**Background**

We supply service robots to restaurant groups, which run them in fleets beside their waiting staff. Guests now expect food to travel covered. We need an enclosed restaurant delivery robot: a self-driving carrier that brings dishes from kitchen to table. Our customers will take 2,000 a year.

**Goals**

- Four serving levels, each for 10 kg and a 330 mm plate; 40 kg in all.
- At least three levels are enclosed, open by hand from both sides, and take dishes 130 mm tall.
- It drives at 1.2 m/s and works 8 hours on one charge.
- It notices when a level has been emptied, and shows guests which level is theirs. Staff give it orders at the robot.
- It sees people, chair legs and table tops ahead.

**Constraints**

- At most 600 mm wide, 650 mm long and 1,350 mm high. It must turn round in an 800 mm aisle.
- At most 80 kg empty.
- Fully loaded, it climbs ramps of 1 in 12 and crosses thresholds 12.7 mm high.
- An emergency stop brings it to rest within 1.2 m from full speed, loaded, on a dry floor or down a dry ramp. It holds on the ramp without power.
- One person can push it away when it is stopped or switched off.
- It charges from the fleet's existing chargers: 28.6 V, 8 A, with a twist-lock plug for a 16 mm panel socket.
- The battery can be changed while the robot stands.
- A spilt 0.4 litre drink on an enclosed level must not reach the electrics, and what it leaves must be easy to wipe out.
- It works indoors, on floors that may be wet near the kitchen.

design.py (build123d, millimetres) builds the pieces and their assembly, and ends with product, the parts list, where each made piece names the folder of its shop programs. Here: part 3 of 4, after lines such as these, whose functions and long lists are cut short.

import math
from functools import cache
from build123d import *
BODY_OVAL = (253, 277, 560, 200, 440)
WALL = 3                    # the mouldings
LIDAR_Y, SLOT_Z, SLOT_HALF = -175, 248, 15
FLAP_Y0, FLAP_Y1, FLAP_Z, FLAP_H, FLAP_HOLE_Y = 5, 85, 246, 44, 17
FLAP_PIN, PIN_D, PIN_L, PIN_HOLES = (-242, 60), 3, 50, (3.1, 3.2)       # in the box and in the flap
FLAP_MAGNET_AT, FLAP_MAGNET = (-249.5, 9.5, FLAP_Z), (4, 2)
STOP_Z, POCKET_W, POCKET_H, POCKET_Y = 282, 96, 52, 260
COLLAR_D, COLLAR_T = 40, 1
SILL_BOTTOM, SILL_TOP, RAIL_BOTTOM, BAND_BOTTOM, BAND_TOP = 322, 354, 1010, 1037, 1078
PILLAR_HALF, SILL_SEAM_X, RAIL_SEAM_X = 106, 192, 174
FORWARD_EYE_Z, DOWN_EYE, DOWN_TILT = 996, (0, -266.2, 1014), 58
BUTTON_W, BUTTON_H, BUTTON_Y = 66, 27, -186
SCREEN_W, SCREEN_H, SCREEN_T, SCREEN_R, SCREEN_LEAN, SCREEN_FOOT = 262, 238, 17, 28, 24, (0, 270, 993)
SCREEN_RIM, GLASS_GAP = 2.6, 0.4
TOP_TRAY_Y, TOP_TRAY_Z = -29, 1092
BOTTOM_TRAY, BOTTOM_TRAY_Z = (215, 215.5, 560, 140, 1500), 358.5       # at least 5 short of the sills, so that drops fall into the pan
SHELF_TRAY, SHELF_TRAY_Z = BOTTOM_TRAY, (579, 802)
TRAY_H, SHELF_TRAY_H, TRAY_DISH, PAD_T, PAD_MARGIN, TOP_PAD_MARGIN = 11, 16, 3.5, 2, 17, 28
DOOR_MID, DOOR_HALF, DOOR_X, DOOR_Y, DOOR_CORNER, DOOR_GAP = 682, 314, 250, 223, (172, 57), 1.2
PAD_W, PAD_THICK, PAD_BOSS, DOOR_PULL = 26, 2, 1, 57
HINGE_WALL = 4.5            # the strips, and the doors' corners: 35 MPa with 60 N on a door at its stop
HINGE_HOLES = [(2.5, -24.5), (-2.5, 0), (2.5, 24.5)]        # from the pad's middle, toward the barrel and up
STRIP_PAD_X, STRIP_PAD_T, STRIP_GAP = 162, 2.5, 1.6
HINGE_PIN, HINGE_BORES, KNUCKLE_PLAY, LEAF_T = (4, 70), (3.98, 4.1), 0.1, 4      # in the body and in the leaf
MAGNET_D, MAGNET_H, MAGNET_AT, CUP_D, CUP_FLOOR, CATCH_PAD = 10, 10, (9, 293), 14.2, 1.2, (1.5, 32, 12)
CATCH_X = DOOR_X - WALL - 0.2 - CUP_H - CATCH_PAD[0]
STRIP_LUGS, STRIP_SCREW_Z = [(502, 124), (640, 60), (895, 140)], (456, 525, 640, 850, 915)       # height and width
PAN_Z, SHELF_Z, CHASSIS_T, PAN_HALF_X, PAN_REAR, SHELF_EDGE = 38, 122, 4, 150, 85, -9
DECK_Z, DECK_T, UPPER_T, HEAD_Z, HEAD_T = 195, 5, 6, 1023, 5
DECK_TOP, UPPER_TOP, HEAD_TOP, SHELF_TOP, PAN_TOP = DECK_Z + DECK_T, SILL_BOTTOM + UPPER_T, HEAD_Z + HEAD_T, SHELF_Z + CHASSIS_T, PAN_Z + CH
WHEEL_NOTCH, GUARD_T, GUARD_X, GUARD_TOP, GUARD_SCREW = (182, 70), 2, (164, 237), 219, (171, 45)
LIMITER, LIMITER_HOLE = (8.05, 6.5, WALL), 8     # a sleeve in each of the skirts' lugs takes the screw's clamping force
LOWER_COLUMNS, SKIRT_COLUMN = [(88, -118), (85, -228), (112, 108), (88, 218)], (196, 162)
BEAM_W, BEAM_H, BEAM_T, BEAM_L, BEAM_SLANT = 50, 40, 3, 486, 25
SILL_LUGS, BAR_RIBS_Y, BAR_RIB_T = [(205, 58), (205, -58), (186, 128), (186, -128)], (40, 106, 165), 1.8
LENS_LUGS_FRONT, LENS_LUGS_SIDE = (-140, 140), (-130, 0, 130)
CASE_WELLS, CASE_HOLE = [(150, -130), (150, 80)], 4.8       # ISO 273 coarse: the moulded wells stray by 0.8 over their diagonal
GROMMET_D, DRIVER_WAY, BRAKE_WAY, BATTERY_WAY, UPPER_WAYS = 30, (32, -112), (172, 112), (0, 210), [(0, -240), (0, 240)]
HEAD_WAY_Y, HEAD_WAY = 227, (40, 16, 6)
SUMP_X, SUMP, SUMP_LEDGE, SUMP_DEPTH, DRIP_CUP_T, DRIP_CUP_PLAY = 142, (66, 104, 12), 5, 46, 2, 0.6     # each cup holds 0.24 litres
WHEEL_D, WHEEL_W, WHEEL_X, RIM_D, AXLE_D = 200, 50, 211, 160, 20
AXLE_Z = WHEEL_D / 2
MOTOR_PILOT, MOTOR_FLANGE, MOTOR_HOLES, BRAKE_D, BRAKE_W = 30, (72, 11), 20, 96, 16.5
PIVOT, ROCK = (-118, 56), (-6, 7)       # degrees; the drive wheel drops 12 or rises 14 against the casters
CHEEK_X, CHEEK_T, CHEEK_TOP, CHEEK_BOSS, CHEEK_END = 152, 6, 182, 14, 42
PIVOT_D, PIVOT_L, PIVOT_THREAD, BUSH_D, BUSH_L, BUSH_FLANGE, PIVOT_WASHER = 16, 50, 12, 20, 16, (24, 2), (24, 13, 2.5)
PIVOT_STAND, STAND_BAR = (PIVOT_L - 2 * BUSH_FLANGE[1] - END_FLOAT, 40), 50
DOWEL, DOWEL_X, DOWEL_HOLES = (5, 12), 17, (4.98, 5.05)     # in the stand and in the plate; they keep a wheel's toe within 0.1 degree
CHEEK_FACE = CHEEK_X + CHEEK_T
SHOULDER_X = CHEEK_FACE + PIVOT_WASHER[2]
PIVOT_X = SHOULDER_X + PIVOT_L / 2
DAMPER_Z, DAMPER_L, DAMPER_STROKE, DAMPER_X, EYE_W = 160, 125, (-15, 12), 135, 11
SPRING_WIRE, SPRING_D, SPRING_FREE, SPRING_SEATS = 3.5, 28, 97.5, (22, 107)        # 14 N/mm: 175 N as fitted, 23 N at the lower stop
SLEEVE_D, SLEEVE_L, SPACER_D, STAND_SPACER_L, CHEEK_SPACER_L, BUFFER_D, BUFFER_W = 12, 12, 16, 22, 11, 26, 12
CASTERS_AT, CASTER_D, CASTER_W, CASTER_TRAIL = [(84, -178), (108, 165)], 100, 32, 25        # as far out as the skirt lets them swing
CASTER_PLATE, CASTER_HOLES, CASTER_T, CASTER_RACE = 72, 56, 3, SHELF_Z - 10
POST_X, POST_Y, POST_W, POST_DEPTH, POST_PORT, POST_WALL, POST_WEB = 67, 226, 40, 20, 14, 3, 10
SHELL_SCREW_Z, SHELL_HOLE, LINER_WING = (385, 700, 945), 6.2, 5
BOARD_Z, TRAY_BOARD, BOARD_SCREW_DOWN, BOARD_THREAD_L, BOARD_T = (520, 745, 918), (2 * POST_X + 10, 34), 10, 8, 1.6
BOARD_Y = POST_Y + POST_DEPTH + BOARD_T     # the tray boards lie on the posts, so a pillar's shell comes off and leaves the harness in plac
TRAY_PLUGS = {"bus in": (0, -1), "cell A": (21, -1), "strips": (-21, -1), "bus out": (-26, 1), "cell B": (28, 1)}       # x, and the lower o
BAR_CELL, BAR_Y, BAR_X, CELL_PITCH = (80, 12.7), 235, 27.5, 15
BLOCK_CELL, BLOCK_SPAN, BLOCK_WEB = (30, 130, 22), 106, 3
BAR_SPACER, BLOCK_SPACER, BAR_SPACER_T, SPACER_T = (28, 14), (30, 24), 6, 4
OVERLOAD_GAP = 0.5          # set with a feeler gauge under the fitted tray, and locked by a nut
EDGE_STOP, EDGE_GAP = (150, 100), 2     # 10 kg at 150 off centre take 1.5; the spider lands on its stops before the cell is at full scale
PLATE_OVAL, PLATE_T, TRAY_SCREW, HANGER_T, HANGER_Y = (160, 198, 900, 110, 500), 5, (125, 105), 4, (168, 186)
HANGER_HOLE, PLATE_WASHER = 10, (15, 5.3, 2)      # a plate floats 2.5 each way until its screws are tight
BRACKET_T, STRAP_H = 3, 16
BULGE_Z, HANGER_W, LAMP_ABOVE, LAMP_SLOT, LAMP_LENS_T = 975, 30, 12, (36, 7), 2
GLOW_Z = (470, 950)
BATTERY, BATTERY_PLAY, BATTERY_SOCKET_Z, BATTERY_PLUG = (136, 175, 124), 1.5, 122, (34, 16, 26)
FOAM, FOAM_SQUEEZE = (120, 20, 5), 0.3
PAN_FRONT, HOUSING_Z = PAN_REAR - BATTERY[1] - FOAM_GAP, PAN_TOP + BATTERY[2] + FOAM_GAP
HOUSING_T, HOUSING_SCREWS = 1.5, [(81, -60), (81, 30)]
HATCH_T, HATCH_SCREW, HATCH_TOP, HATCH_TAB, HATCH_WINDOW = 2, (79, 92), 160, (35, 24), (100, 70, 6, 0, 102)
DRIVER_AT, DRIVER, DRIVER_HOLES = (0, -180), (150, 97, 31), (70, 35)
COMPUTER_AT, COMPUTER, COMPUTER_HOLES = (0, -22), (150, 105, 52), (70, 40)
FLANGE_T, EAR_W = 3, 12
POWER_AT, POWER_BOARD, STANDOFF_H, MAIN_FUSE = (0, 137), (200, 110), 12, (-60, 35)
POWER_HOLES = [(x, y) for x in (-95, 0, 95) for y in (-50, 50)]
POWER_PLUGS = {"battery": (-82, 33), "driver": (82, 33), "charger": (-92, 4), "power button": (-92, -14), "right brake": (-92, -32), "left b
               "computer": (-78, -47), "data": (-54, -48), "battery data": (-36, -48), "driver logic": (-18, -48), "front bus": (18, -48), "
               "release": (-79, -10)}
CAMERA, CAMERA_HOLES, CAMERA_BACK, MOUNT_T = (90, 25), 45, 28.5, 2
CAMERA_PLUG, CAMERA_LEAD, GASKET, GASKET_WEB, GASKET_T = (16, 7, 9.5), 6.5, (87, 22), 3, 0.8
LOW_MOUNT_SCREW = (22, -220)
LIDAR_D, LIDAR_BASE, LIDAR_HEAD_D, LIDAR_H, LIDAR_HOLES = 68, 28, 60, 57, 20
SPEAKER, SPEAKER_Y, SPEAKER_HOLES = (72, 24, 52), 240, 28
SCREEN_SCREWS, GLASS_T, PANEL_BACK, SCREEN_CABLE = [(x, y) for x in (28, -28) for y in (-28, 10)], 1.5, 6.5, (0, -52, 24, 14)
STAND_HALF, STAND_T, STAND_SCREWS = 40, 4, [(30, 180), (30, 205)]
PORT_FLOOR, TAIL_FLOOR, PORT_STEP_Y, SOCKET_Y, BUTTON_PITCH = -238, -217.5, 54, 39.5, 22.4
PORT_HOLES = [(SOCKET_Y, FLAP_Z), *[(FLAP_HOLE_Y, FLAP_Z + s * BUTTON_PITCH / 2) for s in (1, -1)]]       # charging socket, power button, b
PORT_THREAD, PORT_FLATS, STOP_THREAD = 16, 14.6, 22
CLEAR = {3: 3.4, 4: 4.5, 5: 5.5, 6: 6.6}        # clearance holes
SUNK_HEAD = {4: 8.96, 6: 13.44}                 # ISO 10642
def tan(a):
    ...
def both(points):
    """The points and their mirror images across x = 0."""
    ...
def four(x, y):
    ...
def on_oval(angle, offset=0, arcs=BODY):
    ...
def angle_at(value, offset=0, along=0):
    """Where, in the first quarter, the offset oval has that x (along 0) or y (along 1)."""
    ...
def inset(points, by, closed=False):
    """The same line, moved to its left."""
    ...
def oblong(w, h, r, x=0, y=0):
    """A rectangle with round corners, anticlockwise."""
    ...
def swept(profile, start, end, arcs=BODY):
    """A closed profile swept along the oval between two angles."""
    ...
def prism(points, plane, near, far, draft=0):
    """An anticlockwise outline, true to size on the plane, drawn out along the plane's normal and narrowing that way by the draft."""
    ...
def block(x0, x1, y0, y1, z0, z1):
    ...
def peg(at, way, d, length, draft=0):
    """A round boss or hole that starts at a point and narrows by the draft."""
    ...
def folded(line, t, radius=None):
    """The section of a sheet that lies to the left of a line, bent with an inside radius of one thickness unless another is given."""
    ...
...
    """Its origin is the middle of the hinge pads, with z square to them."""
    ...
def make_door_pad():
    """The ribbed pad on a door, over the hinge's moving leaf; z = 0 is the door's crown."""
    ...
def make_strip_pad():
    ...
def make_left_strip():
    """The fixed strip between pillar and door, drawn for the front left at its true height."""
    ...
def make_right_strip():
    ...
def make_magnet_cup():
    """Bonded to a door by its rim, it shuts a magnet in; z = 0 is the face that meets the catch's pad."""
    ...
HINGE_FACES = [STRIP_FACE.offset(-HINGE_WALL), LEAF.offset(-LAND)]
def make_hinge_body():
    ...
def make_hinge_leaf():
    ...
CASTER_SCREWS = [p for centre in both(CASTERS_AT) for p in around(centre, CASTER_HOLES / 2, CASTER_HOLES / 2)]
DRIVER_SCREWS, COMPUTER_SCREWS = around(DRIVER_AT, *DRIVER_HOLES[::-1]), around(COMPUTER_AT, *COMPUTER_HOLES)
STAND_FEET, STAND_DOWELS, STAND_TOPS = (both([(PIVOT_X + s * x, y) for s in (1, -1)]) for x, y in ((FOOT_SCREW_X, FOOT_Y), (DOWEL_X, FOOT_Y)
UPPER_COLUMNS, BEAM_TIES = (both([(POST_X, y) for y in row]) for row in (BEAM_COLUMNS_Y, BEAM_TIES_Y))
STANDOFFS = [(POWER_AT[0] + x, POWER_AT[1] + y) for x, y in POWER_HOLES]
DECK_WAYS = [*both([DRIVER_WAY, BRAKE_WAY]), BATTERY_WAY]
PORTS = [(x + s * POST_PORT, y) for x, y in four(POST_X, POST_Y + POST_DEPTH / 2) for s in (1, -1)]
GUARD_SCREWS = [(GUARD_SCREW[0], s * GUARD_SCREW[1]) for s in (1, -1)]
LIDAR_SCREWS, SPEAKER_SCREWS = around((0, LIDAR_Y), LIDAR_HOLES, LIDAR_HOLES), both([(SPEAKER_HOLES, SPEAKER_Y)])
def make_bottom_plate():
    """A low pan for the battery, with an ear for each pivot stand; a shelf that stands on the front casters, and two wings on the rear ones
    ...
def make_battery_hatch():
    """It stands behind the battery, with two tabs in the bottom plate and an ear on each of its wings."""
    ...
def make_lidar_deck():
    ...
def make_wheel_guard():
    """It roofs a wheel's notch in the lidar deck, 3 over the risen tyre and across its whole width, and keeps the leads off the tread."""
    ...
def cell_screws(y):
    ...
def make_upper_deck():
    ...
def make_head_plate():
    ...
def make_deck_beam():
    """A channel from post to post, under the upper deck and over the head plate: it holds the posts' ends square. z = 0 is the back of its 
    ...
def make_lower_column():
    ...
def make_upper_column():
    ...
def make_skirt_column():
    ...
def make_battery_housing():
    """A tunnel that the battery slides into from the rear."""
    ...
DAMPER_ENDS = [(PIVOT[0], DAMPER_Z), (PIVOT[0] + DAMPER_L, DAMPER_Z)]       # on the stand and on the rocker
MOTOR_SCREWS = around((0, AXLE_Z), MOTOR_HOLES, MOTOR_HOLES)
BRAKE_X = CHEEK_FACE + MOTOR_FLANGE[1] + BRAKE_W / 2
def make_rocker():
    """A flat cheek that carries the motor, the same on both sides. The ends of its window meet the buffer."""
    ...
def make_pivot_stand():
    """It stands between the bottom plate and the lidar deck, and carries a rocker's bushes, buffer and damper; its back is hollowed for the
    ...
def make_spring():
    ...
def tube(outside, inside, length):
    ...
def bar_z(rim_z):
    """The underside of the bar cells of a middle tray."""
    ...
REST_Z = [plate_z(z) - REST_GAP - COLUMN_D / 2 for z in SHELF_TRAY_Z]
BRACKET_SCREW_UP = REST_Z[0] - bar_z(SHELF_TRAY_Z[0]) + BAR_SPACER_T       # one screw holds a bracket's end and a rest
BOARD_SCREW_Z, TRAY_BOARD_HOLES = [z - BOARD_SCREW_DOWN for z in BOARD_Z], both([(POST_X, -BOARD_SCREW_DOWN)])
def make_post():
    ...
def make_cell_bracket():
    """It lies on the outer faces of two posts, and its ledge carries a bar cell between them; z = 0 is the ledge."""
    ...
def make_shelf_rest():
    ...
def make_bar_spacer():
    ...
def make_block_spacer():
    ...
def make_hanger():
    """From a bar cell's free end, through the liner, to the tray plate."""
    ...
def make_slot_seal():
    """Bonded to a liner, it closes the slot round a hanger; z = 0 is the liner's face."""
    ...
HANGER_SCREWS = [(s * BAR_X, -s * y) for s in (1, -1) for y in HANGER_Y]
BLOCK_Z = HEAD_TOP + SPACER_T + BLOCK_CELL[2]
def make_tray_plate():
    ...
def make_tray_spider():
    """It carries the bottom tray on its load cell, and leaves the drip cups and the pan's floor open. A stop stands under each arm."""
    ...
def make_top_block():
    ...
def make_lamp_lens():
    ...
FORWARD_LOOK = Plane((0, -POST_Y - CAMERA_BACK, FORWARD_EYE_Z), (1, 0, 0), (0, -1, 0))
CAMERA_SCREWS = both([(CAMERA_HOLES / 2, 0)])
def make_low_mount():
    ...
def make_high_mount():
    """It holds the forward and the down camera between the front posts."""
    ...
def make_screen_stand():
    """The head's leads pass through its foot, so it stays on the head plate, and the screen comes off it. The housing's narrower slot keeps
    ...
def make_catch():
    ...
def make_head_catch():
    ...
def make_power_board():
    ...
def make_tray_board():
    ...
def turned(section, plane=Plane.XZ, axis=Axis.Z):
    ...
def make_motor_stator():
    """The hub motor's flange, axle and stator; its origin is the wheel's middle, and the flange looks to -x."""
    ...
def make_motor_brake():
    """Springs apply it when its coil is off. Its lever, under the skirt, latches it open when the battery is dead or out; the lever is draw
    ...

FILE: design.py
def make_motor_rotor():
    half, rim, r = WHEEL_W / 2, RIM_D / 2, AXLE_D / 2 + 0.03
    return turned([(-half, r), (-16.5, r), (-16.5, 66.5), (16.5, 66.5), (16.5, r), (20.5, r), (20.5, 0), (half, 0), (half, 24), (half - 3, 30), (half - 3, rim - 10), (half, rim - 6), (half, rim),
                   (-half, rim), (-half, rim - 6), (3 - half, rim - 10), (3 - half, 30), (-half, 24)], Plane.XY, Axis.X)


def make_tyre():
    return turned([(WHEEL_W / 2, RIM_D / 2), (WHEEL_W / 2, AXLE_Z, 12), (-WHEEL_W / 2, AXLE_Z, 12), (-WHEEL_W / 2, RIM_D / 2)], Plane.XY, Axis.X)


def make_caster_plate():
    """The caster's pieces have its swivel axis at floor level as their origin."""
    under, z = SHELF_Z - CASTER_T, CASTER_RACE
    with BuildPart() as plate:
        with BuildSketch(Plane.XY.offset(under)):
            RectangleRounded(CASTER_PLATE, CASTER_PLATE, 6)
            with Locations(*four(CASTER_HOLES / 2, CASTER_HOLES / 2)):
                Circle(CLEAR[6] / 2, mode=Mode.SUBTRACT)
        extrude(amount=CASTER_T)
        add(turned([(0, z - 8), (9, z - 8), (9, z - 5.05), (5, z - 5.05), (5, z), (26, z, 2), (26, under), (0, under)]))
    return plate.part


def make_caster_fork():
    inner, hub, z = CASTER_W / 2 + 0.3, CASTER_D / 2, CASTER_RACE
    leg = [(-20, z - 4), (-12, z - 32, 12), (CASTER_TRAIL - 7, hub - 10, 9), (CASTER_TRAIL + 13, hub - 10, 9), (20, z - 4)]
    with BuildPart() as fork:
        add(turned([(5.03, z - 5), (29, z - 5), (29, z - 0.02, 2), (5.03, z - 0.02)]))
        add([prism(leg, SIDE, inner, inner + 2.5), prism(leg, SIDE, -inner - 2.5, -inner), peg((-inner - 5, CASTER_TRAIL, hub), (1, 0, 0), 8, 2 * inner + 10)])
    return fork.part

def make_caster_wheel():
    half, r = CASTER_W / 2, CASTER_D / 2
    side = [(half, 4.03), (half, 9), (half - 3, 11), (half - 3, r - 11), (half, r - 9), (half, r, 8)]
    return turned([*side, *[(-x, *rest) for x, *rest in side[::-1]]], Plane.XY, Axis.X)


def make_pivot_screw():
    """ISO 7379, with a nylon locking patch; z = 0 is its shoulder, and the thread points to +z."""
    r, thread, head = PIVOT_D / 2 - 0.015, PIVOT_THREAD / 2, -PIVOT_L - 11
    with BuildPart() as part:
        add(turned([(0, head), (12, head, 1), (12, -PIVOT_L), (r, -PIVOT_L), (r, 0), (thread, 0), (thread, 17), (thread - 1, 18), (0, 18)]))
        with BuildSketch(Plane.XY.offset(head)):
            RegularPolygon(4, 6, major_radius=False)
        extrude(amount=6, mode=Mode.SUBTRACT)
    return part.part


def make_pivot_bush():
    """z = 0 is the flange's seat."""
    bore, seat, (flange, t) = PIVOT_D / 2 + 0.01, BUSH_D / 2 + 0.02, BUSH_FLANGE
    return turned([(bore, t - BUSH_L), (seat - 0.4, t - BUSH_L), (seat, t + 0.8 - BUSH_L), (seat, 0), (flange / 2, 0), (flange / 2, t), (bore + 0.4, t), (bore, t - 0.4)])


def damper_half(section, y):
    """A body of revolution along y, and its eye. The origin is the eye on the stand."""
    with BuildPart() as half:
        add([turned(section, Plane.XY, Axis.Y), peg((-EYE_W / 2, y, 0), (1, 0, 0), 20, EYE_W)])
        add(peg((-EYE_W, y, 0), (1, 0, 0), SLEEVE_D + 0.1, 2 * EYE_W), mode=Mode.SUBTRACT)
    return half.part


def spring_seat(y, way, stem):
    """The section of a collar that a spring stands on at y, with a spigot inside its coils."""
    rim, spigot = SPRING_D / 2 + 1, SPRING_D / 2 - SPRING_WIRE - 0.3
    return [(4, y - 4 * way), (rim, y - 4 * way, 1), (rim, y), (spigot, y), (spigot, y + 4 * way, 1), (stem, y + 4 * way)]


def make_damper_body():
    return damper_half([(0, 8), (4, 8), *spring_seat(SPRING_SEATS[0], 1, 7.5), (7.5, 84, 1), (3.03, 84), (3.03, 70), (6.03, 70), (6.03, 36), (0, 36)], 0)


def make_damper_rod():
    return damper_half([(0, 51), (6, 51), (6, 58), (3, 58), *spring_seat(SPRING_SEATS[1], -1, 3)[::-1], (4, DAMPER_L - 8), (0, DAMPER_L - 8)], DAMPER_L)


def grommet(panel):
    """It stands on the panel's underside, 2 % over the size of its hole."""
    r = GROMMET_D / 2
    return turned([(r - 2.5, -2, 1), (r + 2, -2, 1), (r + 2, 0), (r + 0.3, 0), (r + 0.3, panel), (r + 2, panel), (r + 2, panel + 2, 1), (r - 2.5, panel + 2, 1)])


def make_stand_grommet():
    slot = oblong(*HEAD_WAY)
    with BuildPart() as ring:
        add([prism(inset(slot, -out, True), Plane.XY, z0, z1) for out, z0, z1 in ((1, -2.5, 0), (0.25, 0, STAND_T), (1, STAND_T, STAND_T + 2.5))])
        add(prism(inset(slot, 2.5, True), Plane.XY, -3, STAND_T + 3), mode=Mode.SUBTRACT)
    return ring.part


def make_cable_clamp():
    """Shut round a pillar's leads; z = 0 is its adhesive back."""
    with BuildPart() as clamp:
        with BuildSketch(Plane.XZ), Locations((0, 5.3)):
            RectangleRounded(64, 10.6, 1.5)
            RectangleRounded(61, 8.2, 1, mode=Mode.SUBTRACT)
        extrude(amount=6, both=True)
    return clamp.part


PLUG_FACE = Plane((0, PAN_REAR, BATTERY_SOCKET_Z), (1, 0, 0), (0, 1, 0))


def plug_nose(grow=0):
    """One bevelled corner keys it."""
    return prism(inset([(-13, -5), (13, -5), (13, 1), (9, 5), (-13, 5)], -grow, True), PLUG_FACE, -10, 0)


def make_battery():
    """Its socket and its handle are on the rear face."""
    with BuildPart() as pack:
        with Locations((0, PAN_REAR - BATTERY[1] / 2, PAN_TOP)):
            Box(*BATTERY, align=STANDING)
        fillet(pack.edges(), 4)
        add(plug_nose(), mode=Mode.SUBTRACT)
        add(prism(folded([(-43, PAN_REAR - 1), (-43, PAN_REAR + 24), (43, PAN_REAR + 24), (43, PAN_REAR - 1)], 4), Plane.XY, 76, 90))
    return pack.part


def make_battery_plug():
    with BuildPart() as plug:
        add([plug_nose(0.02), prism(oblong(*BATTERY_PLUG[:2], 2), PLUG_FACE, 0, BATTERY_PLUG[2])])
    return plug.part


def finned_unit(size, holes, sockets):
    """A case on a flange, with fins on its top; each keyed socket is a place and a size."""
    w, l, h = size
    with BuildPart() as unit:
        with BuildSketch():
            RectangleRounded(w, l, 3)
            with Locations(*four(*holes)):
                Circle(CLEAR[4] / 2, mode=Mode.SUBTRACT)
        extrude(amount=FLANGE_T)
        Box(w - 2 * EAR_W, l, h, align=STANDING)
        with Locations((0, 0, h)), GridLocations(0, 7, 1, 9):
            Box(w, 4, 12, mode=Mode.SUBTRACT)
        for at, box in sockets:
            with Locations(at):
                Box(*box)
    return unit.part


MOTOR_SOCKET, DRIVER_SOCKETS = (50, 20), {"supply": (52, -40), "logic": (52, 40), "CAN": (32, 40)}
COMPUTER_SOCKETS, SOCKET_Z = (-36, -18, 0, 18, 36), 32


def make_motor_driver():
    motors = [((MOTOR_SOCKET[0], s * DRIVER[1] / 2, MOTOR_SOCKET[1]), (13, 4, 8)) for s in (1, -1)]
    return finned_unit(DRIVER, DRIVER_HOLES, motors + [((*at, DRIVER[2]), (16, 9, 8)) for at in DRIVER_SOCKETS.values()])


def make_computer():
    return finned_unit(COMPUTER, COMPUTER_HOLES, [(at, (4, 13, 8)) for at in both([(COMPUTER[0] / 2 - EAR_W, y, SOCKET_Z) for y in COMPUTER_SOCKETS])])


def make_lidar():
    with BuildPart() as lidar:
        add(turned([(0, 0), (LIDAR_D / 2, 0), (LIDAR_D / 2, LIDAR_BASE, 2), (LIDAR_HEAD_D / 2, LIDAR_BASE), (LIDAR_HEAD_D / 2 - 1.5, LIDAR_H, 3), (0, LIDAR_H)]))
        add([peg((x, y, 0), UP, 3, 8) for x, y in four(LIDAR_HOLES, LIDAR_HOLES)], mode=Mode.SUBTRACT)
    return lidar.part


def make_camera():
    """z = 0 is its back, where its angled USB-C plug sits either way round."""
    with BuildPart() as camera:
        with BuildSketch():
            SlotOverall(*CAMERA)
        extrude(amount=CAMERA[1])
        chamfer(camera.edges().group_by(Axis.Z)[-1], 1.5)
        add([peg((x, y, 0), UP, 3, 5) for x, y in CAMERA_SCREWS], mode=Mode.SUBTRACT)
        add([peg((x, 0, CAMERA[1]), DOWN, d, 1, 40) for x, d in ((-28, 8), (-11, 6), (8, 5), (28, 9))], mode=Mode.SUBTRACT)     # lenses and projector
        add(prism(oblong(*CAMERA_PLUG[:2], 2), Plane.XY, -CAMERA_PLUG[2], 0))
    return camera.part


def make_camera_gasket():
    """It seals the low camera's face to the skirt, round the window."""
    with BuildPart() as gasket:
        with BuildSketch(Plane.XY.offset(CAMERA[1])):
            SlotOverall(*GASKET)
            offset(amount=-GASKET_WEB, mode=Mode.SUBTRACT)
        extrude(amount=GASKET_T)
    return gasket.part


def make_speaker():
    with BuildPart() as speaker:
        Box(*SPEAKER, align=STANDING)
        fillet(speaker.edges().filter_by(Axis.Y), 4)
        add([peg((0, SPEAKER[1] / 2, SPEAKER[2] - 21), (0, -1, 0), 36, 6, 60), *[peg((x, 0, 0), UP, 3, 8) for x, _ in SPEAKER_SCREWS]], mode=Mode.SUBTRACT)
    return speaker.part


def make_bar_cell():
    with BuildPart() as cell:
        Box(BAR_CELL[0], BAR_CELL[1], BAR_CELL[1], align=STANDING)
        add(through(FRONT, (9, both([(4, BAR_CELL[1] / 2)]))), mode=Mode.SUBTRACT)
        add(through(Plane.XY, (4, [(x + BAR_X, 0) for x, _ in cell_screws(0)]), (5, [(x - BAR_X, 0) for x, _ in cell_screws(0)]), depth=30), mode=Mode.SUBTRACT)
    return cell.part


def make_block_cell():
    """Its origin lies under the loaded end."""
    with BuildPart() as cell:
        with Locations((0, BLOCK_SPAN / 2)):
            Box(*BLOCK_CELL, align=STANDING)
        with BuildSketch(SIDE), Locations((BLOCK_SPAN / 2, BLOCK_CELL[2] / 2)):
            Rectangle(36, 8)
            with Locations((-18, 0), (18, 0)):
                Circle(BLOCK_CELL[2] / 2 - BLOCK_WEB)
        extrude(amount=BLOCK_CELL[0], both=True, mode=Mode.SUBTRACT)
        add(through(Plane.XY, (6, cell_screws(0) + cell_screws(BLOCK_SPAN)), depth=50), mode=Mode.SUBTRACT)
    return cell.part


def make_stop_button():
    """Panel parts have the panel's face at z = 0."""
    r = STOP_THREAD / 2
    with BuildPart() as button:
        add(turned([(0, -34), (r - 1, -34), (r - 1, -14), (r, -14), (r, 0), (14, 0), (14, 4), (9, 4), (9, 9), (16, 9, 1), (16, 16, 4), (11, 16.6), (10.5, 15.8), (9.5, 15.8), (9, 16.9), (0, 18)]))
        add(block(-1.4, 1.4, 0, r + 1.6, -3, 0))        # the key that takes the release's twist
    return button.part


def make_stop_collar():
    with BuildPart() as collar:
        add(tube(COLLAR_D, STOP_THREAD + 0.4, COLLAR_T))
        add(block(-1.6, 1.6, 0, STOP_THREAD / 2 + 2, 0, COLLAR_T), mode=Mode.SUBTRACT)
    return collar.part


def make_power_button():
    r = PORT_THREAD / 2
    return turned([(0, -18), (r - 1, -18), (r - 1, -10), (r, -10), (r, 0), (9, 0), (8.4, 1.8), (6, 1.8), (6, 3, 0.5), (0, 3)])


def make_charge_socket():
    """Its contacts are plus, minus and a pilot, which the charger's plug joins to minus."""
    r = PORT_THREAD / 2
    with BuildPart() as socket:
        add(turned([(0, -18), (r - 1, -18), (r - 1, -10), (r, -10), (r, 0), (9.5, 0), (9.5, 2), (r, 2), (r, 8), (6.3, 8), (6.3, -2), (5, -2), (5, 6), (0, 6)]))
        add(block(-r, r, -r, r, -10, 0).cut(socket_flats()).solids(), mode=Mode.SUBTRACT)
        with Locations((0, 0, -2)), PolarLocations(2.8, 3):
            Cylinder(1, 8, align=STANDING, mode=Mode.SUBTRACT)
    return socket.part


def nut(d, flats, height):
    with BuildPart() as part:
        with BuildSketch():
            RegularPolygon(flats / 2, 6, major_radius=False)
            Circle(d / 2, mode=Mode.SUBTRACT)
        extrude(amount=height)
    return part.part


def pin(d, length, edge=None):
    """A dowel or a disc magnet."""
    with BuildPart() as part:
        Cylinder(d / 2, length, align=STANDING)
        chamfer(part.edges().filter_by(GeomType.CIRCLE), edge or d / 10)
    return part.part


def make_lock_nut():
    """ISO 7040 M6."""
    with BuildPart() as part:
        add([nut(6, 10, 5.2), tube(9.2, 6, 7)])
    return part.part


def make_display():
    """Cover glass and panel, in the housing's coordinates."""
    with BuildPart() as display:
        add(prism(inset(oblong(SCREEN_W, SCREEN_H, SCREEN_R), SCREEN_RIM + GLASS_GAP, True), Plane.XY, SCREEN_T - GLASS_T, SCREEN_T))
        add(prism(oblong(230, 150, 2, 0, 12), Plane.XY, PANEL_BACK, SCREEN_T - GLASS_T))
        add([peg((x, y, PANEL_BACK), UP, 4, 7) for x, y in SCREEN_SCREWS], mode=Mode.SUBTRACT)
    return display.part


RED_HALF = 118


def make_front_matrix():
    half = 90 - angle_at(RED_HALF, -2)
    return swept(behind_band(0, 2), 270 - half, 270 + half)


def make_matrix_frame():
    """The front matrix's unlit margins, which carry its driver chips."""
    half = 90 - angle_at(RAIL_SEAM_X - 4, 2)
    notches = [block(x - 10, x + 10, -300, 0, LENS_LUG_Z - 0.6, BAND_TOP) for x in LENS_LUGS_FRONT]
    return swept(behind_band(0, 4), 270 - half, 270 + half).cut(make_front_matrix(), *notches).solid()


def make_side_matrix():
    return swept(behind_band(0, 4, high=LENS_LUG_Z - 0.6), -14, 14)


KEY_ANGLE = angle_at(-BUTTON_Y, -4, 1)


def make_touch_sensor():
    """Its origin is the centre of the corner's arc."""
    return swept(behind_band(KEY_FLANGE, KEY_FLANGE + 2, BAND_BOTTOM + 11, BAND_TOP - 11), -6, 6, [(0, 0, BODY_OVAL[3], -90, 90)])


def make_ring_strip():
    return swept([(-17.26, 307), (-15.2, 307), (-15, 317), (-17.04, 317)], 104, 436)


def make_pillar_strip():
    return block(0, 2, -5, 5, *GLOW_Z)


# ---------------------------------------------------------------- Standard screws
HEADS = {"ISO4762": {3: (5.5, 3), 4: (7, 4), 5: (8.5, 5), 6: (10, 6)}, "ISO7380": {3: (5.7, 1.65), 4: (7.6, 2.2), 5: (9.5, 2.75), 6: (10.5, 3.3), 8: (14, 4.4)}, "TAPPING": {2.9: (5.5, 2.4), 4.2: (8, 3.5)}}


@cache
def screw(name):
    """A screw by its name, such as ISO4762 M4x12."""
    kind, size = name.split()
    d, length = map(float, size.lstrip("M").split("x"))
    head, top = HEADS[kind][d] if kind in HEADS else (SUNK_HEAD[d], 0)
    crown = {"ISO4762": [(d / 2, 0), (head / 2, 0), (head / 2, top, d / 10)], "ISO7380": [(d / 2, 0), (head / 2, 0), (head / 2, top * 0.4, top / 4), (d * 0.4, top)],
             "TAPPING": [(d / 2, 0), (head / 2, 0), (head / 2, top, top / 2)], "ISO10642": [(d / 2, (d - head) / 2), (head / 2, 0)], "ISO4026": [(d / 2, 0)]}[kind]
    tip = [(0.1 * d, -length), (d / 2, 0.8 * d - length)] if kind == "TAPPING" else [(0.38 * d, -length), (d / 2, 0.12 * d - length)]
    with BuildPart() as part:
        add(turned([(0, -length), *tip, *crown, (0, top)]))
        with BuildSketch(Plane.XY.offset(top)):
            RegularPolygon(d * (0.4 if kind == "ISO4762" else 0.25 if kind == "ISO4026" else 0.31), 6, major_radius=False)
        extrude(amount=-0.35 * d, mode=Mode.SUBTRACT)
    return part.part


# ---------------------------------------------------------------- Where the copies go
ENDS = [Pos(), Rot(0, 0, 180)]          # front and rear, or left and right
CORNERS = [Pos(0, 0, DOOR_MID) * r for r in (Rot(180, 0, 0), Rot(0, 0, 180), Rot(0, 0, 0), Rot(0, 180, 0))]
DOORS = ["front left door", "front right door", "rear left door", "rear right door"]
HINGES = [corner * Pos(0, 0, z) for corner in CORNERS for z in HINGE_Z]
HINGE_HALVES = [face.location * Rot(90, 0, 0) for face in HINGE_FACES]
CUPS = [corner * Plane((CATCH_X + CATCH_PAD[0], MAGNET_AT[0], s * MAGNET_AT[1]), z_dir=LEFT).location for corner in CORNERS for s in (1, -1)]
CASTERS = [Pos(x, y) for x, y in both(CASTERS_AT)]
WHEELS = [end * Pos(WHEEL_X, 0, AXLE_Z) for end in ENDS]
DAMPERS = [Pos(p) for p in both([(DAMPER_X, *DAMPER_ENDS[0])])]
STAND_FACE = PIVOT_X - PIVOT_STAND[0] / 2
EYE_SEATS = (STAND_FACE - STAND_SPACER_L, CHEEK_X - CHEEK_SPACER_L)       # where the damper's sleeves begin
BEAMS = [Pos(p) * turn * Rot(0, 0, 90) for z, turn in ((SILL_BOTTOM, Rot(0, 180, 0)), (HEAD_TOP, Rot())) for p in both([(POST_X, 0, z)])]
BAR_CELLS = [end * Pos(0, 0, bar_z(z)) for z in SHELF_TRAY_Z for end in ENDS]
BLOCK_CELLS = [Pos(0, y, z + SPACER_T) for y, z in ((0, UPPER_TOP), (TOP_TRAY_Y, HEAD_TOP))]
PLATES = [Pos(0, 0, plate_z(BOTTOM_TRAY_Z, TRAY_H)), *[Pos(0, 0, plate_z(z)) for z in SHELF_TRAY_Z], Pos(0, TOP_TRAY_Y, plate_z(TOP_TRAY_Z, TRAY_H))]
PADS = [plate * Pos(0, 0, PLATE_T + WALL) for plate in PLATES]
TRAY_BOARDS = [end * Plane((0, -BOARD_Y, z), RIGHT, AFT).location for end in ENDS for z in BOARD_Z]
CAMERAS = [plane.offset(-CAMERA_BACK).location for plane in (SCOOP, FORWARD_LOOK, DOWN_LOOK)]
CATCHES = [CORNERS[k] * Pos(0, 0, SILL_TOP - DOOR_MID) for k in (2, 1, 0, 3)]
POWER = Pos(*POWER_AT, DECK_Z + STANDOFF_H)
STOP = Plane((0, POCKET_Y, STOP_Z), RIGHT, AFT).location
FLIP = Rot(180, 0, 0)


def on_top(points, z, of=(Pos(),)):
    return [place * Pos(x, y, z) for place in of for x, y in points]


def below(points, z, of=(Pos(),)):
    return [place * FLIP for place in on_top(points, z, of)]


def on_posts(heights, y, way, of=ENDS):
    return [end * Plane((x, -y, z), z_dir=way).location for end in of for x, z in both([(POST_X, z) for z in heights])]


def on_flanks(x, points, out=1):
    """On the left flank and then on the right, looking out or in."""
    return [Plane((s * x, y, z), z_dir=(s * out, 0, 0)).location for s in (1, -1) for y, z in points]


DEAD_END, LIVE_END = ([(x + s * BAR_X, y) for x, y in cell_screws(-BAR_Y)] for s in (-1, 1))
# Machine screws without a nut are bought with a nylon locking patch, DIN 267-28
SCREWS = {
    "Caster screw": ("ISO7380 M6x20", below(CASTER_SCREWS, SHELF_Z - CASTER_T)),
    "Foot screw": ("ISO7380 M6x16", below(both(LOWER_COLUMNS), SHELF_Z) + below(STAND_FEET, PAN_Z)),
    "Motor screw": ("ISO4762 M6x16", on_flanks(CHEEK_X, MOTOR_SCREWS, -1)),
    "Buffer screw": ("ISO7380 M8x50", on_flanks(EYE_SEATS[0] - SLEEVE_L, DAMPER_ENDS[:1], -1)),
    "Damper screw": ("ISO7380 M8x30", on_flanks(EYE_SEATS[1] - SLEEVE_L, DAMPER_ENDS[1:], -1)),
    "Housing screw": ("ISO7380 M4x6", on_top(both(HOUSING_SCREWS), PAN_TOP + HOUSING_T)),
    "Hatch screw": ("ISO7380 M4x6", on_top(both([HATCH_SCREW]), PAN_REAR + HATCH_T, [REAR.location])),
    "Guard screw": ("ISO7380 M4x8", on_top(GUARD_SCREWS, DECK_TOP + GUARD_T, ENDS)),
    "Unit screw": ("ISO7380 M4x8", on_top(DRIVER_SCREWS, SHELF_TOP + FLANGE_T) + on_top(COMPUTER_SCREWS, DECK_TOP + FLANGE_T)),
    "Column screw": ("ISO4762 M6x20", below(UPPER_COLUMNS, DECK_Z)),
    "Sensor screw": ("ISO7380 M3x10", below(LIDAR_SCREWS + SPEAKER_SCREWS, DECK_Z)),
    "Deck screw": ("ISO4762 M6x20", on_top(four(*SKIRT_COLUMN) + both(LOWER_COLUMNS) + STAND_TOPS, DECK_TOP)),
    "Power board screw": ("ISO7380 M3x8", on_top(POWER_HOLES, BOARD_T, [POWER])),
    "Camera screw": ("ISO7380 M3x5", below(CAMERA_SCREWS, -MOUNT_T, CAMERAS)),
    "Mount screw": ("ISO7380 M4x8", on_top(both([LOW_MOUNT_SCREW]), DECK_TOP + MOUNT_T) + on_posts([FORWARD_EYE_Z], POST_Y - MOUNT_T, AFT, ENDS[:1])),
    "Ring screw": ("TAPPING 2.9x13", on_top(ring_screws(), UPPER_TOP)),
    "Post screw": ("ISO4762 M6x25", below(PORTS, SILL_BOTTOM - BEAM_T) + on_top(PORTS, HEAD_TOP + BEAM_T)),
    "Upper deck screw": ("ISO10642 M6x25", on_top(UPPER_COLUMNS + BEAM_TIES, UPPER_TOP)),
    "Beam screw": ("ISO10642 M6x20", below(UPPER_COLUMNS + BEAM_TIES, HEAD_Z)),
    "Block cell screw": ("ISO7380 M6x20", below(cell_screws(BLOCK_SPAN), SILL_BOTTOM) + below(cell_screws(TOP_TRAY_Y + BLOCK_SPAN), HEAD_Z)),
    "Block stop": ("ISO4026 M6x16", below([(0, 0)], -OVERLOAD_GAP - 16, BLOCK_CELLS)),
    "Edge stop": ("ISO4026 M6x40", below(four(*EDGE_STOP), -EDGE_GAP - 40, PLATES[:1])),
    "Bar cell screw": ("ISO4762 M5x20", below(DEAD_END, -BAR_SPACER_T - BRACKET_T, BAR_CELLS)),
    "Bar stop": ("ISO4026 M4x16", below([(BAR_X, -BAR_Y)], -OVERLOAD_GAP - 16, BAR_CELLS)),
    "Hanger screw": ("ISO4762 M4x12", on_top(LIVE_END, BAR_CELL[1] + HANGER_T, BAR_CELLS)),
    "Bracket screw": ("ISO7380 M6x40", on_posts(REST_Z, POST_Y + POST_DEPTH + BRACKET_T, FORE)),
    "Stand screw": ("ISO7380 M4x10", below(both(STAND_SCREWS), HEAD_Z)),
    "Tray board screw": ("ISO7380 M3x8", below(TRAY_BOARD_HOLES, 0, TRAY_BOARDS)),
    "Shell screw": ("TAPPING 4.2x32", on_posts(SHELL_SCREW_Z, DOOR_Y, AFT)),
    "Plate screw": ("ISO4762 M5x10", below(HANGER_SCREWS, -HANGER_T - PLATE_WASHER[2], PLATES[1:3])),
    "Bottom plate screw": ("ISO10642 M6x20", on_top(cell_screws(0), PLATE_T, PLATES[:1])),
    "Top plate screw": ("ISO10642 M6x55", on_top(cell_screws(0), PLATE_T, PLATES[3:])),
    "Tray screw": ("ISO10642 M4x8", on_top(four(*TRAY_SCREW), 0, PADS[1:])),
    "Skirt screw": ("ISO7380 M6x16", below(four(*SKIRT_COLUMN), PAN_TOP - WALL)),
    "Cover screw": ("ISO7380 M4x8", below(both(COVER_SCREWS), DECK_Z - WALL)),
    "Sill screw": ("ISO7380 M4x25", on_top(both(SILL_LUGS), SILL_LUG_Z + WALL)),
    "Rail screw": ("ISO7380 M4x8", on_top(both(SILL_LUGS), HEAD_TOP + WALL)),
    "Catch screw": ("ISO7380 M5x10", below(CATCH_HOLES, SILL_BOTTOM, ENDS) + on_top(CATCH_HOLES, HEAD_TOP, ENDS)),
    "Lens screw": ("TAPPING 2.9x9.5", below(lens_screws(True) + both(lens_screws(False)), LENS_LUG_Z)),
    "Case screw": ("ISO7380 M4x8", on_top(both(CASE_WELLS), HEAD_TOP + WALL)),
    "Screen screw": ("ISO7380 M4x16", below(SCREEN_SCREWS, -STAND_T, [SCREEN.location])),
    "Door screw": ("ISO7380 M3x14", on_top(HINGE_HOLES, PAD_THICK + PAD_BOSS, [h * LEAF.location for h in HINGES])),
    "Hinge screw": ("ISO7380 M3x12", on_top(HINGE_HOLES, STRIP_PAD_T, [h * STRIP_FACE.location for h in HINGES])),
    "Strip screw": ("ISO7380 M5x16", on_posts(STRIP_SCREW_Z, DOOR_Y - HINGE_WALL, AFT)),
}


def fitted(name):
    size, places = SCREWS[name]
    return [(place, screw(size)) for place in places]


# ---------------------------------------------------------------- Cables
def cable(d, *corners, finish="black rubber", last="frame"):
    """A run through corners that it rounds at 3.6 diameters; its last bend and its end belong to the last body."""
    spots = [Vector(c) for c in corners]
    ways = [(b - a).normalized() for a, b in zip(spots, spots[1:])]
    points = [(spots[0], ways[0])]
    for spot, a, b in zip(spots[1:], ways, ways[1:]):
        lead = 3.6 * d * tan(a.get_angle(b) / 2)
        points += [(spot - a * lead, a), (spot + b * lead, b)]
    points.append((spots[-1], ways[-1]))
    return {"d": d, "finish": finish, "through": [[last if k >= len(points) - 3 else "frame", [round(v, 2) for v in p], [round(v, 3) for v in way]] for k, (p, way) in enumerate(points)]}


def from_plug(name, rise, beside=0):
    """Up from a plug of the power board."""
    x, y, z = (POWER * Pos(*POWER_PLUGS[name])).position
    return [(x + beside, y, z + 8), (x + beside, y, rise)]


def to_computer(side, socket, out=104, over=None):
    """Into one of the computer's sockets; over is the place and the height at which the lead crosses under a deck beam."""
    y, z = COMPUTER_AT[1] + COMPUTER_SOCKETS[socket], DECK_TOP + SOCKET_Z
    crossing_over = [(side * over[0], y, over[1]), (side * out, y, over[1])] if over else []
    return [*crossing_over, (side * out, y, z), (side * (COMPUTER[0] / 2 - EAR_W + 2), y, z)]


def from_driver(name, way, rise, beside=0):
    """Up from a socket of the motor driver, and through the deck's grommet on that side."""
    along_y, across = DRIVER_SOCKETS[name]
    x, y, z = -across, DRIVER_AT[1] + along_y + beside, SHELF_TOP + DRIVER[2] + 4
    top = math.copysign(DRIVER_WAY[0] + way[0], x), DRIVER_WAY[1] + way[1]
    return [(x, y, z), (x, y, z + 9), (*top, DECK_Z - 3), (*top, rise)]


def from_camera(number, x):
    """Sideways out of a camera's plug."""
    return [tuple((CAMERAS[number - 1] * Pos(u, 0, -CAMERA_LEAD)).position) for u in (math.copysign(CAMERA_PLUG[0] / 2, x), x)]


def down_pillar(x, way, turn):
    """From the head, down the rear pillar behind its tray boards, and through the upper deck's grommet."""
    u, v = UPPER_WAYS[1][0] + way[0], UPPER_WAYS[1][1] + way[1]
    return [(x, HEAD_WAY_Y, 1000), (x, 254.5, 945), (x, 254.5, 420), (u, v, 350), (u, v, turn)]


def from_board(board_no, name, run):
    """Out of a plug of a tray board."""
    x, edge = TRAY_PLUGS[name]
    return [tuple((TRAY_BOARDS[board_no] * Pos(x, edge * (TRAY_BOARD[1] / 2 + out), 4)).position) for out in (-2, run)]


def from_band(angle, run, depth=4):
    """Inward from what lines the display band."""
    offset, z = behind_band(depth, depth, 1054)[0]
    return [(*on_oval(angle, offset - r), z) for r in (0, run)]

def harness():
    red, grey, yellow, back = "red rubber", "grey rubber", "yellow rubber", PAN_REAR + BATTERY_PLUG[2]

    def to_battery(x, y, rise):
        return [(x, BATTERY_WAY[1] + y, rise), (x, BATTERY_WAY[1] + y, BATTERY_SOCKET_Z), (x, back, BATTERY_SOCKET_Z)]

    def to_port(k, name, inner, front, outer):
        """Its loop lets the rear skirt stand 300 off while it is plugged in."""
        y, z = PORT_HOLES[k]
        start = from_plug(name, z)
        return [*start, (-inner, start[0][1], z), (-inner, front, z), (-outer, front, z), (-outer, y, z), (PORT_FLOOR + 18, y, z)]

    forward_lead, down_lead, low_lead = from_camera(2, -26), from_camera(3, 26), from_camera(1, 52)
    runs = [
        cable(5.5, *from_plug("battery", 263, 3.6), *to_battery(-5, -3, 263), finish=red),
        cable(5.5, *from_plug("battery", 272, -3.6), *to_battery(1.5, 4, 272)),
        cable(3, *from_plug("battery data", 250), (8, 180, 250), *to_battery(8, -2, 250), finish=grey),
        cable(5.5, *from_plug("driver", 266, -3.6), (82, -52, 266), *from_driver("supply", (3, 1), 266, 4)[::-1], finish=red),
        cable(5.5, *from_plug("driver", 266, 3.6), (89, -56, 266), *from_driver("supply", (4, -6), 266, -4)[::-1]),
        cable(3, *from_plug("driver logic", 260), *from_driver("logic", (-3, 2), 260)[::-1], finish=yellow),
        cable(4, *from_driver("CAN", (4, -5), 232), (-58, -90, 232), (-95, -90, 232), *to_computer(-1, 0, 95), finish=grey),
        cable(5, *to_port(0, "charger", 138, -35, 183), finish=red),
        cable(4, *to_port(1, "power button", 124, -48, 197)),
        cable(4, *to_port(2, "release", 124, -48, 197), finish=yellow),
        # The stop button's lead is 500 long, for the same reason
        cable(4, *from_plug("stop button", 254), (150, 141, 254), (150, 60, 254), (195, 60, 254), (195, 150, 254), (120, 188, 276), (0, 188, 276), (0, 208, STOP_Z), (0, POCKET_Y + COLLAR_T - 34, STOP_Z), finish=yellow),
        cable(5, *from_plug("computer", 250), (-104, 55, 250), *to_computer(-1, 4), finish=red),
        cable(4, *from_plug("data", 262), *to_computer(-1, 3, 100, (48, 262)), finish=grey),
        cable(3, *from_plug("ring", 240), (120, 123, 240), (*on_oval(72, -50), 264), (*on_oval(75, -15), 280), (*on_oval(75, -13.3), 311)),
        cable(4, *from_plug("front bus", 290), (0, 40, 290), (0, -238, 290), (0, -238, 400), *from_board(0, "bus in", 40)[::-1]),
        cable(4, *from_plug("rear bus", 258), (30, 150, 258), (22, 180, 311), (0, 205, 311), (0, 233, 311), (0, 233, 400), *from_board(3, "bus in", 40)[::-1]),
        cable(4, (LIDAR_D / 2, LIDAR_Y, 212), (112, LIDAR_Y, 212), (112, -90, 212), *to_computer(1, 1, 112), finish=grey),
        cable(4, *low_lead, (52, -205, 178), (26, -150, 178), (26, -107, 178), (26, -107, 232), (55, -88, 232), (95, -88, 232), *to_computer(1, 0, 95), finish=grey),
        cable(4, *forward_lead, (*forward_lead[1][:2], 1042), (-26, 140, 1042), (-14, HEAD_WAY_Y, 1050), *down_pillar(-14, (-9.5, 0), 306), (-30, 150, 306), (-30, -40, 306), *to_computer(-1, 1, over=(30, 275)), finish=grey),
        cable(4, *down_lead, (26, -200, 1052), (26, 140, 1054), (7, HEAD_WAY_Y, 1054), *down_pillar(7, (7, 3), 302), (12, 150, 302), (20, -4, 305), *to_computer(1, 3, over=(20, 275)), finish=grey),
        cable(5, *[tuple(SCREEN.from_local_coords((*SCREEN_CABLE[:2], out))) for out in (PANEL_BACK, -17.3)], *down_pillar(0, (0, 6), 300), (-16, 150, 300), (-16, 40, 312), (-16, -22, 312),
              *to_computer(-1, 2, over=(16, 274)), finish=grey),
        cable(3, (SPEAKER[0] / 2, SPEAKER_Y, 215), (108, SPEAKER_Y, 215), (108, 60, 215), *to_computer(1, 4, 108)),
        cable(3, (4.2, BLOCK_SPAN + 12, CELL_LEAD_Z), (4.2, 237, CELL_LEAD_Z), (8, 237, 400), *from_board(3, "cell A", 40)[::-1]),
        cable(3, (0, TOP_TRAY_Y + BLOCK_SPAN + 12, 1043), (0, 150, 1043), (14, 170, 1043), (14, HEAD_WAY_Y, 1046), (14, HEAD_WAY_Y, 1000), *from_board(5, "cell B", 20)[::-1]),
        cable(4.5, *from_band(169, 40), (-110, 130, 1076), (-20, 150, 1076), (-7, HEAD_WAY_Y, 1050), *down_pillar(-7, (-5, -3), 310), (-7, 170, 310), (0, 125, 292), *from_plug("head", 292)[::-1]),
    ]
    for s, ahead, side in ((1, 0, "left"), (-1, 180, "right")):
        y, z = DRIVER_AT[1] + MOTOR_SOCKET[0], SHELF_TOP + MOTOR_SOCKET[1]
        runs += [
            cable(7, (s * (DRIVER[1] / 2 + 2), y, z), (s * 111, y, z), (s * 111, -80, z), (s * 111, 0, AXLE_Z), (s * (CHEEK_X + 20), 0, AXLE_Z), last=f"{side} rocker"),
            cable(4, *from_plug(f"{side} brake", 230), *[(s * BRAKE_X, BRAKE_WAY[1], height) for height in (230, AXLE_Z)], (s * BRAKE_X, BRAKE_D / 2, AXLE_Z), last=f"{side} rocker"),
            cable(3, *from_band(ahead - s * 9, 38), *from_band(270 + s * 18, 38)[::-1]),
            cable(2, *from_band(ahead - s * 12, 18), *from_band(ahead - s * KEY_ANGLE, 18, KEY_FLANGE + 2)[::-1]),
        ]
    for first, s in ((0, 1), (3, -1)):
        for k, rim in enumerate(SHELF_TRAY_Z):
            n, z = first + k, bar_z(rim)
            runs += [
                cable(3, *from_board(n, "bus out", 5), (s * 26, -s * 254, z - 5), (s * 26, -s * 254, z + 35), *from_board(n + 1, "bus in", 30)[::-1]),
                cable(2.5, *[(-s * BAR_X, -s * BAR_Y, z + BAR_CELL[1] + up) for up in (0, 30)], *from_board(n + 1, "cell A", 30)[::-1]),
            ]
        for x in (1, -1):
            edge = x * (POST_X + POST_W / 2 + 1.2)
            runs.append(cable(2, *from_board(first, "strips", 20), (x * 40, -s * 254, 438 + 3 * x), (edge + 4 * x, -s * 250, 438), (edge + x, -s * 236, 452), (edge, -s * 236, GLOW_Z[0])))
    return runs


if __name__ == "__main__":
    caster_plate, caster_fork, caster_wheel, stator, brake, rotor, tyre = make_caster_plate(), make_caster_fork(), make_caster_wheel(), make_motor_stator(), make_motor_brake(), make_motor_rotor(), make_tyre()
    stand, bush, pivot_screw, damper_body, damper_rod, buffer = make_pivot_stand(), make_pivot_bush(), make_pivot_screw(), make_damper_body(), make_damper_rod(), tube(BUFFER_D, SPACER_D - 0.4, BUFFER_W)
    rocker, spring, sleeve, pivot_washer = make_rocker(), make_spring(), tube(SLEEVE_D, 8.2, SLEEVE_L), tube(*PIVOT_WASHER)
    stand_spacer, cheek_spacer = (tube(SPACER_D, 8.2, length) for length in (STAND_SPACER_L, CHEEK_SPACER_L))
    lower_column, upper_column, skirt_column, beam, post = make_lower_column(), make_upper_column(), make_skirt_column(), make_deck_beam(), make_post()
    bracket, hanger, rest, bar_spacer, block_spacer, washer = make_cell_bracket(), make_hanger(), make_shelf_rest(), make_bar_spacer(), make_block_spacer(), tube(*PLATE_WASHER)
    deck_grommet, upper_grommet, clamp, foam, catch_pad = grommet(DECK_T), grommet(UPPER_T), make_cable_clamp(), Box(*FOAM, align=STANDING), Box(*CATCH_PAD)
    big_nut, bar_nut, block_nut, pivot_nut = make_lock_nut(), nut(4, 7, 3.2), nut(6, 10, 5.2), nut(PIVOT_THREAD, 18, 6)
    standoff, dowel, hinge_pin, magnet, cup = tube(4.2, 3, STANDOFF_H), pin(*DOWEL), pin(*HINGE_PIN), pin(MAGNET_D, MAGNET_H, 0.2), make_magnet_cup()
    camera, bar_cell, block_cell, tray_plate, tray_board, lamp_lens = make_camera(), make_bar_cell(), make_block_cell(), make_tray_plate(), make_tray_board(), make_lamp_lens()
    cover, liner, sill, rail, shelf_tray, shelf_pad = make_wheel_cover(), make_liner(), make_sill(), make_head_rail(), make_shelf_tray(), make_shelf_pad()
    guard, drip_cup, sill_catch, head_catch, button = make_wheel_guard(), make_drip_cup(), make_catch(), make_head_catch(), make_power_button()
    left_diffuser, right_diffuser, left_strip, right_strip = make_left_diffuser(), make_right_diffuser(), make_left_strip(), make_right_strip()
    door, door_pad, strip_pad, hinge_body, hinge_leaf = make_door(), make_door_pad(), make_strip_pad(), make_hinge_body(), make_hinge_leaf()
    pillar_strip, side_matrix, touch_sensor, port_nut = make_pillar_strip(), make_side_matrix(), make_touch_sensor(), nut(PORT_THREAD, 19, 3)
    flap_magnet, limiter, slot_seal = Cylinder(FLAP_MAGNET[0] / 2, FLAP_MAGNET[1], align=STANDING), tube(*LIMITER), make_slot_seal()
    assembly = Compound(children=[
        Pos() * make_bottom_plate(),  # Bottom plate-1
        *[p * caster_plate for p in CASTERS],  # Caster plate
        *[p * caster_fork for p in CASTERS],  # Caster fork
        *[p * Pos(0, CASTER_TRAIL, CASTER_D / 2) * caster_wheel for p in CASTERS],  # Caster wheel
        *[p * big_nut for p in on_top(CASTER_SCREWS, SHELF_TOP)],  # Caster nut
        *[p * lower_column for p in on_top(both(LOWER_COLUMNS), SHELF_TOP)],  # Lower column
        *[p * skirt_column for p in on_top(four(*SKIRT_COLUMN), PAN_TOP)],  # Skirt column
        *[p * stand for p in on_top(both([(PIVOT_X, 0)]), 0)],  # Pivot stand
        *[p * dowel for p in on_top(STAND_DOWELS, PAN_Z)],  # Dowel
        *[p * bush for p in on_flanks(STAND_FACE + PIVOT_STAND[0], [PIVOT]) + on_flanks(STAND_FACE, [PIVOT], -1)],  # Pivot bush
        *[p * pivot_screw for p in on_flanks(SHOULDER_X, [PIVOT], -1)],  # Pivot screw
        *[p * pivot_washer for p in on_flanks(CHEEK_FACE, [PIVOT])],  # Pivot washer
        *[p * pivot_nut for p in on_flanks(CHEEK_X, [PIVOT], -1)],  # Pivot nut
        *[p * rocker for p in on_top(both([(CHEEK_X + CHEEK_T / 2, 0)]), 0)],  # Rocker
        *[p * stand_spacer for p in on_flanks(STAND_FACE, DAMPER_ENDS[:1], -1)],  # Buffer sleeve
        *[p * buffer for p in on_flanks(STAND_FACE, DAMPER_ENDS[:1], -1)],  # Buffer
        *[p * cheek_spacer for p in on_flanks(CHEEK_X, DAMPER_ENDS[1:], -1)],  # Damper spacer
        *[p * sleeve for x, end in zip(EYE_SEATS, DAMPER_ENDS) for p in on_flanks(x, [end], -1)],  # Damper sleeve
        *[p * REAR.offset(SPRING_SEATS[0]).location * spring for p in DAMPERS],  # Spring
        *[p * damper_body for p in DAMPERS],  # Damper body
        *[p * damper_rod for p in DAMPERS],  # Damper rod
        *[p * brake for p in on_top(both([(BRAKE_X, 0)]), AXLE_Z)],  # Motor brake
        *[p * stator for p in WHEELS],  # Motor stator
        *[p * rotor for p in WHEELS],  # Motor rotor
        *[p * tyre for p in WHEELS],  # Tyre
        Pos() * make_battery(),  # Battery-1
        Pos() * make_battery_plug(),  # Battery plug-1
        Pos() * make_battery_hatch(),  # Battery hatch-1
        *[p * foam for p in [*[Pos(x, 0, HOUSING_Z - FOAM[2]) * Rot(0, 0, 90) for x in (35, -35)], REAR.offset(PAN_FRONT).location * Pos(0, 82)]],  # Battery foam
        Pos() * make_battery_housing(),  # Battery housing-1
        Pos(*DRIVER_AT, SHELF_TOP) * Rot(0, 0, 90) * make_motor_driver(),  # Motor driver-1
        Pos(*COMPUTER_AT, DECK_TOP) * make_computer(),  # Computer-1
        Pos() * make_lidar_deck(),  # Lidar deck-1
        *[p * guard for p in ENDS],  # Wheel guard
        *[p * deck_grommet for p in on_top(DECK_WAYS, DECK_Z)],  # Deck grommet
        *[p * upper_grommet for p in on_top(UPPER_WAYS, SILL_BOTTOM)],  # Upper grommet
        *[p * standoff for p in on_top(STANDOFFS, DECK_Z)],  # Standoff
        POWER * make_power_board(),  # Power board-1
        Pos(0, LIDAR_Y, DECK_TOP) * make_lidar(),  # Lidar-1
        Pos(0, SPEAKER_Y, DECK_TOP) * make_speaker(),  # Speaker-1
        Pos() * make_low_mount(),  # Low mount-1
        Pos() * make_high_mount(),  # High mount-1
        *[p * camera for p in CAMERAS],  # Camera
        CAMERAS[0] * make_camera_gasket(),  # Camera gasket-1
        *[p * upper_column for p in on_top(UPPER_COLUMNS, DECK_TOP)],  # Upper column
        *[p * beam for p in BEAMS],  # Deck beam
        *[p * big_nut for p in below(BEAM_TIES, SILL_BOTTOM - BEAM_T) + on_top(UPPER_COLUMNS + BEAM_TIES, HEAD_TOP + BEAM_T)],  # Beam nut
        Pos() * make_drip_pan(),  # Drip pan-1
        *[p * drip_cup for p in on_top(both([(SUMP_X, 0)]), SUMP_SEAT)],  # Drip cup
        Pos() * make_upper_deck(),  # Upper deck-1
        Pos() * make_light_ring(),  # Light ring-1
        Pos() * make_ring_strip(),  # Ring LED strip-1
        *[Pos(x, y, UPPER_TOP) * ENDS[y < 0] * post for x, y in four(POST_X, POST_Y + POST_DEPTH / 2)],  # Post
        *[p * Pos(POST_X + POST_W / 2, y) * pillar_strip for p in ENDS for y in (POST_Y + POST_DEPTH / 2, -POST_Y - POST_DEPTH / 2)],  # Pillar LED strip
        *[p * Pos(0, 0, -BAR_SPACER_T) * bracket for p in BAR_CELLS],  # Cell bracket
        *[p * rest for p in on_posts(REST_Z, POST_Y, AFT)],  # Shelf rest
        *[p * washer for p in below(HANGER_SCREWS, -HANGER_T, PLATES[1:3])],  # Plate washer
        *[p * Pos(0, -BAR_Y) * bar_cell for p in BAR_CELLS],  # Bar cell
        *[p * Pos(BAR_X, 0, BAR_CELL[1]) * hanger for p in BAR_CELLS],  # Hanger
        *[p * block_cell for p in BLOCK_CELLS],  # Block cell
        *[p * bar_spacer for p in on_top([(-BAR_X, -BAR_Y)], -BAR_SPACER_T, BAR_CELLS)],  # Bar spacer
        *[p * block_spacer for p in on_top([(0, BLOCK_SPAN)], -SPACER_T, BLOCK_CELLS) + on_top([(0, 0)], -SPACER_T, PLATES[:1])],  # Block spacer
        *[p * bar_nut for p in below([(BAR_X, -BAR_Y)], -BAR_SPACER_T - BRACKET_T, BAR_CELLS)],  # Bar stop nut
        *[p * block_nut for p in below([(0, 0)], SILL_BOTTOM) + below([(0, TOP_TRAY_Y)], HEAD_Z)],  # Block stop nut
        *[p * block_nut for p in below(four(*EDGE_STOP), SILL_BOTTOM)],  # Edge stop nut
        *[p * Plane((0, -POST_Y - POST_DEPTH - BRACKET_T, BRACKET_SCREW_UP - BAR_SPACER_T), LEFT, FORE).location * clamp for p in BAR_CELLS],  # Cable clamp
        Pos(0, TOP_TRAY_Y, BLOCK_Z) * make_top_block(),  # Top block-1
        PLATES[0] * make_tray_spider(),  # Tray spider-1
        *[p * tray_plate for p in PLATES[1:]],  # Tray plate
        Pos() * make_head_plate(),  # Head plate-1
        Pos() * make_screen_stand(),  # Screen stand-1
        Pos(0, HEAD_WAY_Y, HEAD_TOP) * make_stand_grommet(),  # Stand grommet-1
        Pos() * make_front_skirt(),  # Front skirt-1
        Pos() * make_rear_skirt(),  # Rear skirt-1
        *[p * limiter for p in on_top(skirt_screws(-1) + skirt_screws(1), PAN_TOP - WALL)],  # Skirt sleeve
        *[p * cover for p in ENDS],  # Wheel cover
        Pos() * make_port_box(),  # Port box-1
        Pos() * make_flap(),  # Flap-1
        Pos(*FLAP_PIN, FLAP_Z - PIN_L / 2) * Cylinder(PIN_D / 2, PIN_L, align=STANDING),  # Flap pin-1
        *[Plane(FLAP_MAGNET_AT, z_dir=LEFT).offset(k * FLAP_MAGNET[1]).location * flap_magnet for k in (0, 1)],  # Flap magnet
        PORT_PARTS[0] * make_charge_socket(),  # Charge socket-1
        PORT_PARTS[1] * button,  # Power button-1
        PORT_PARTS[2] * button,  # Release button-1
        *[p * port_nut for p in below([(0, 0)], -WALL, PORT_PARTS)],  # Port nut
        STOP * make_stop_collar(),  # Stop collar-1
        STOP * Pos(0, 0, COLLAR_T) * make_stop_button(),  # Stop button-1
        STOP * Pos(0, 0, -WALL) * FLIP * nut(STOP_THREAD, 26, 5),  # Stop nut-1
        Pos() * make_front_pillar(),  # Front pillar-1
        ENDS[1] * make_rear_pillar(),  # Rear pillar-1
        *[p * left_diffuser for p in ENDS],  # Left diffuser
        *[p * right_diffuser for p in ENDS],  # Right diffuser
        *[p * tray_board for p in TRAY_BOARDS],  # Tray board
        *[p * liner for p in ENDS],  # Liner
        *[p * Plane((BAR_X, -DOOR_Y, BAR_CELL[1] + HANGER_T / 2), LEFT, AFT).location * slot_seal for p in BAR_CELLS],  # Slot seal
        *[p * Pos(0, LAMP_ABOVE, BOARD_Y - POST_Y - LAMP_LENS_T) * lamp_lens for p in TRAY_BOARDS],  # Lamp lens
        *[p * sill for p in ENDS],  # Sill
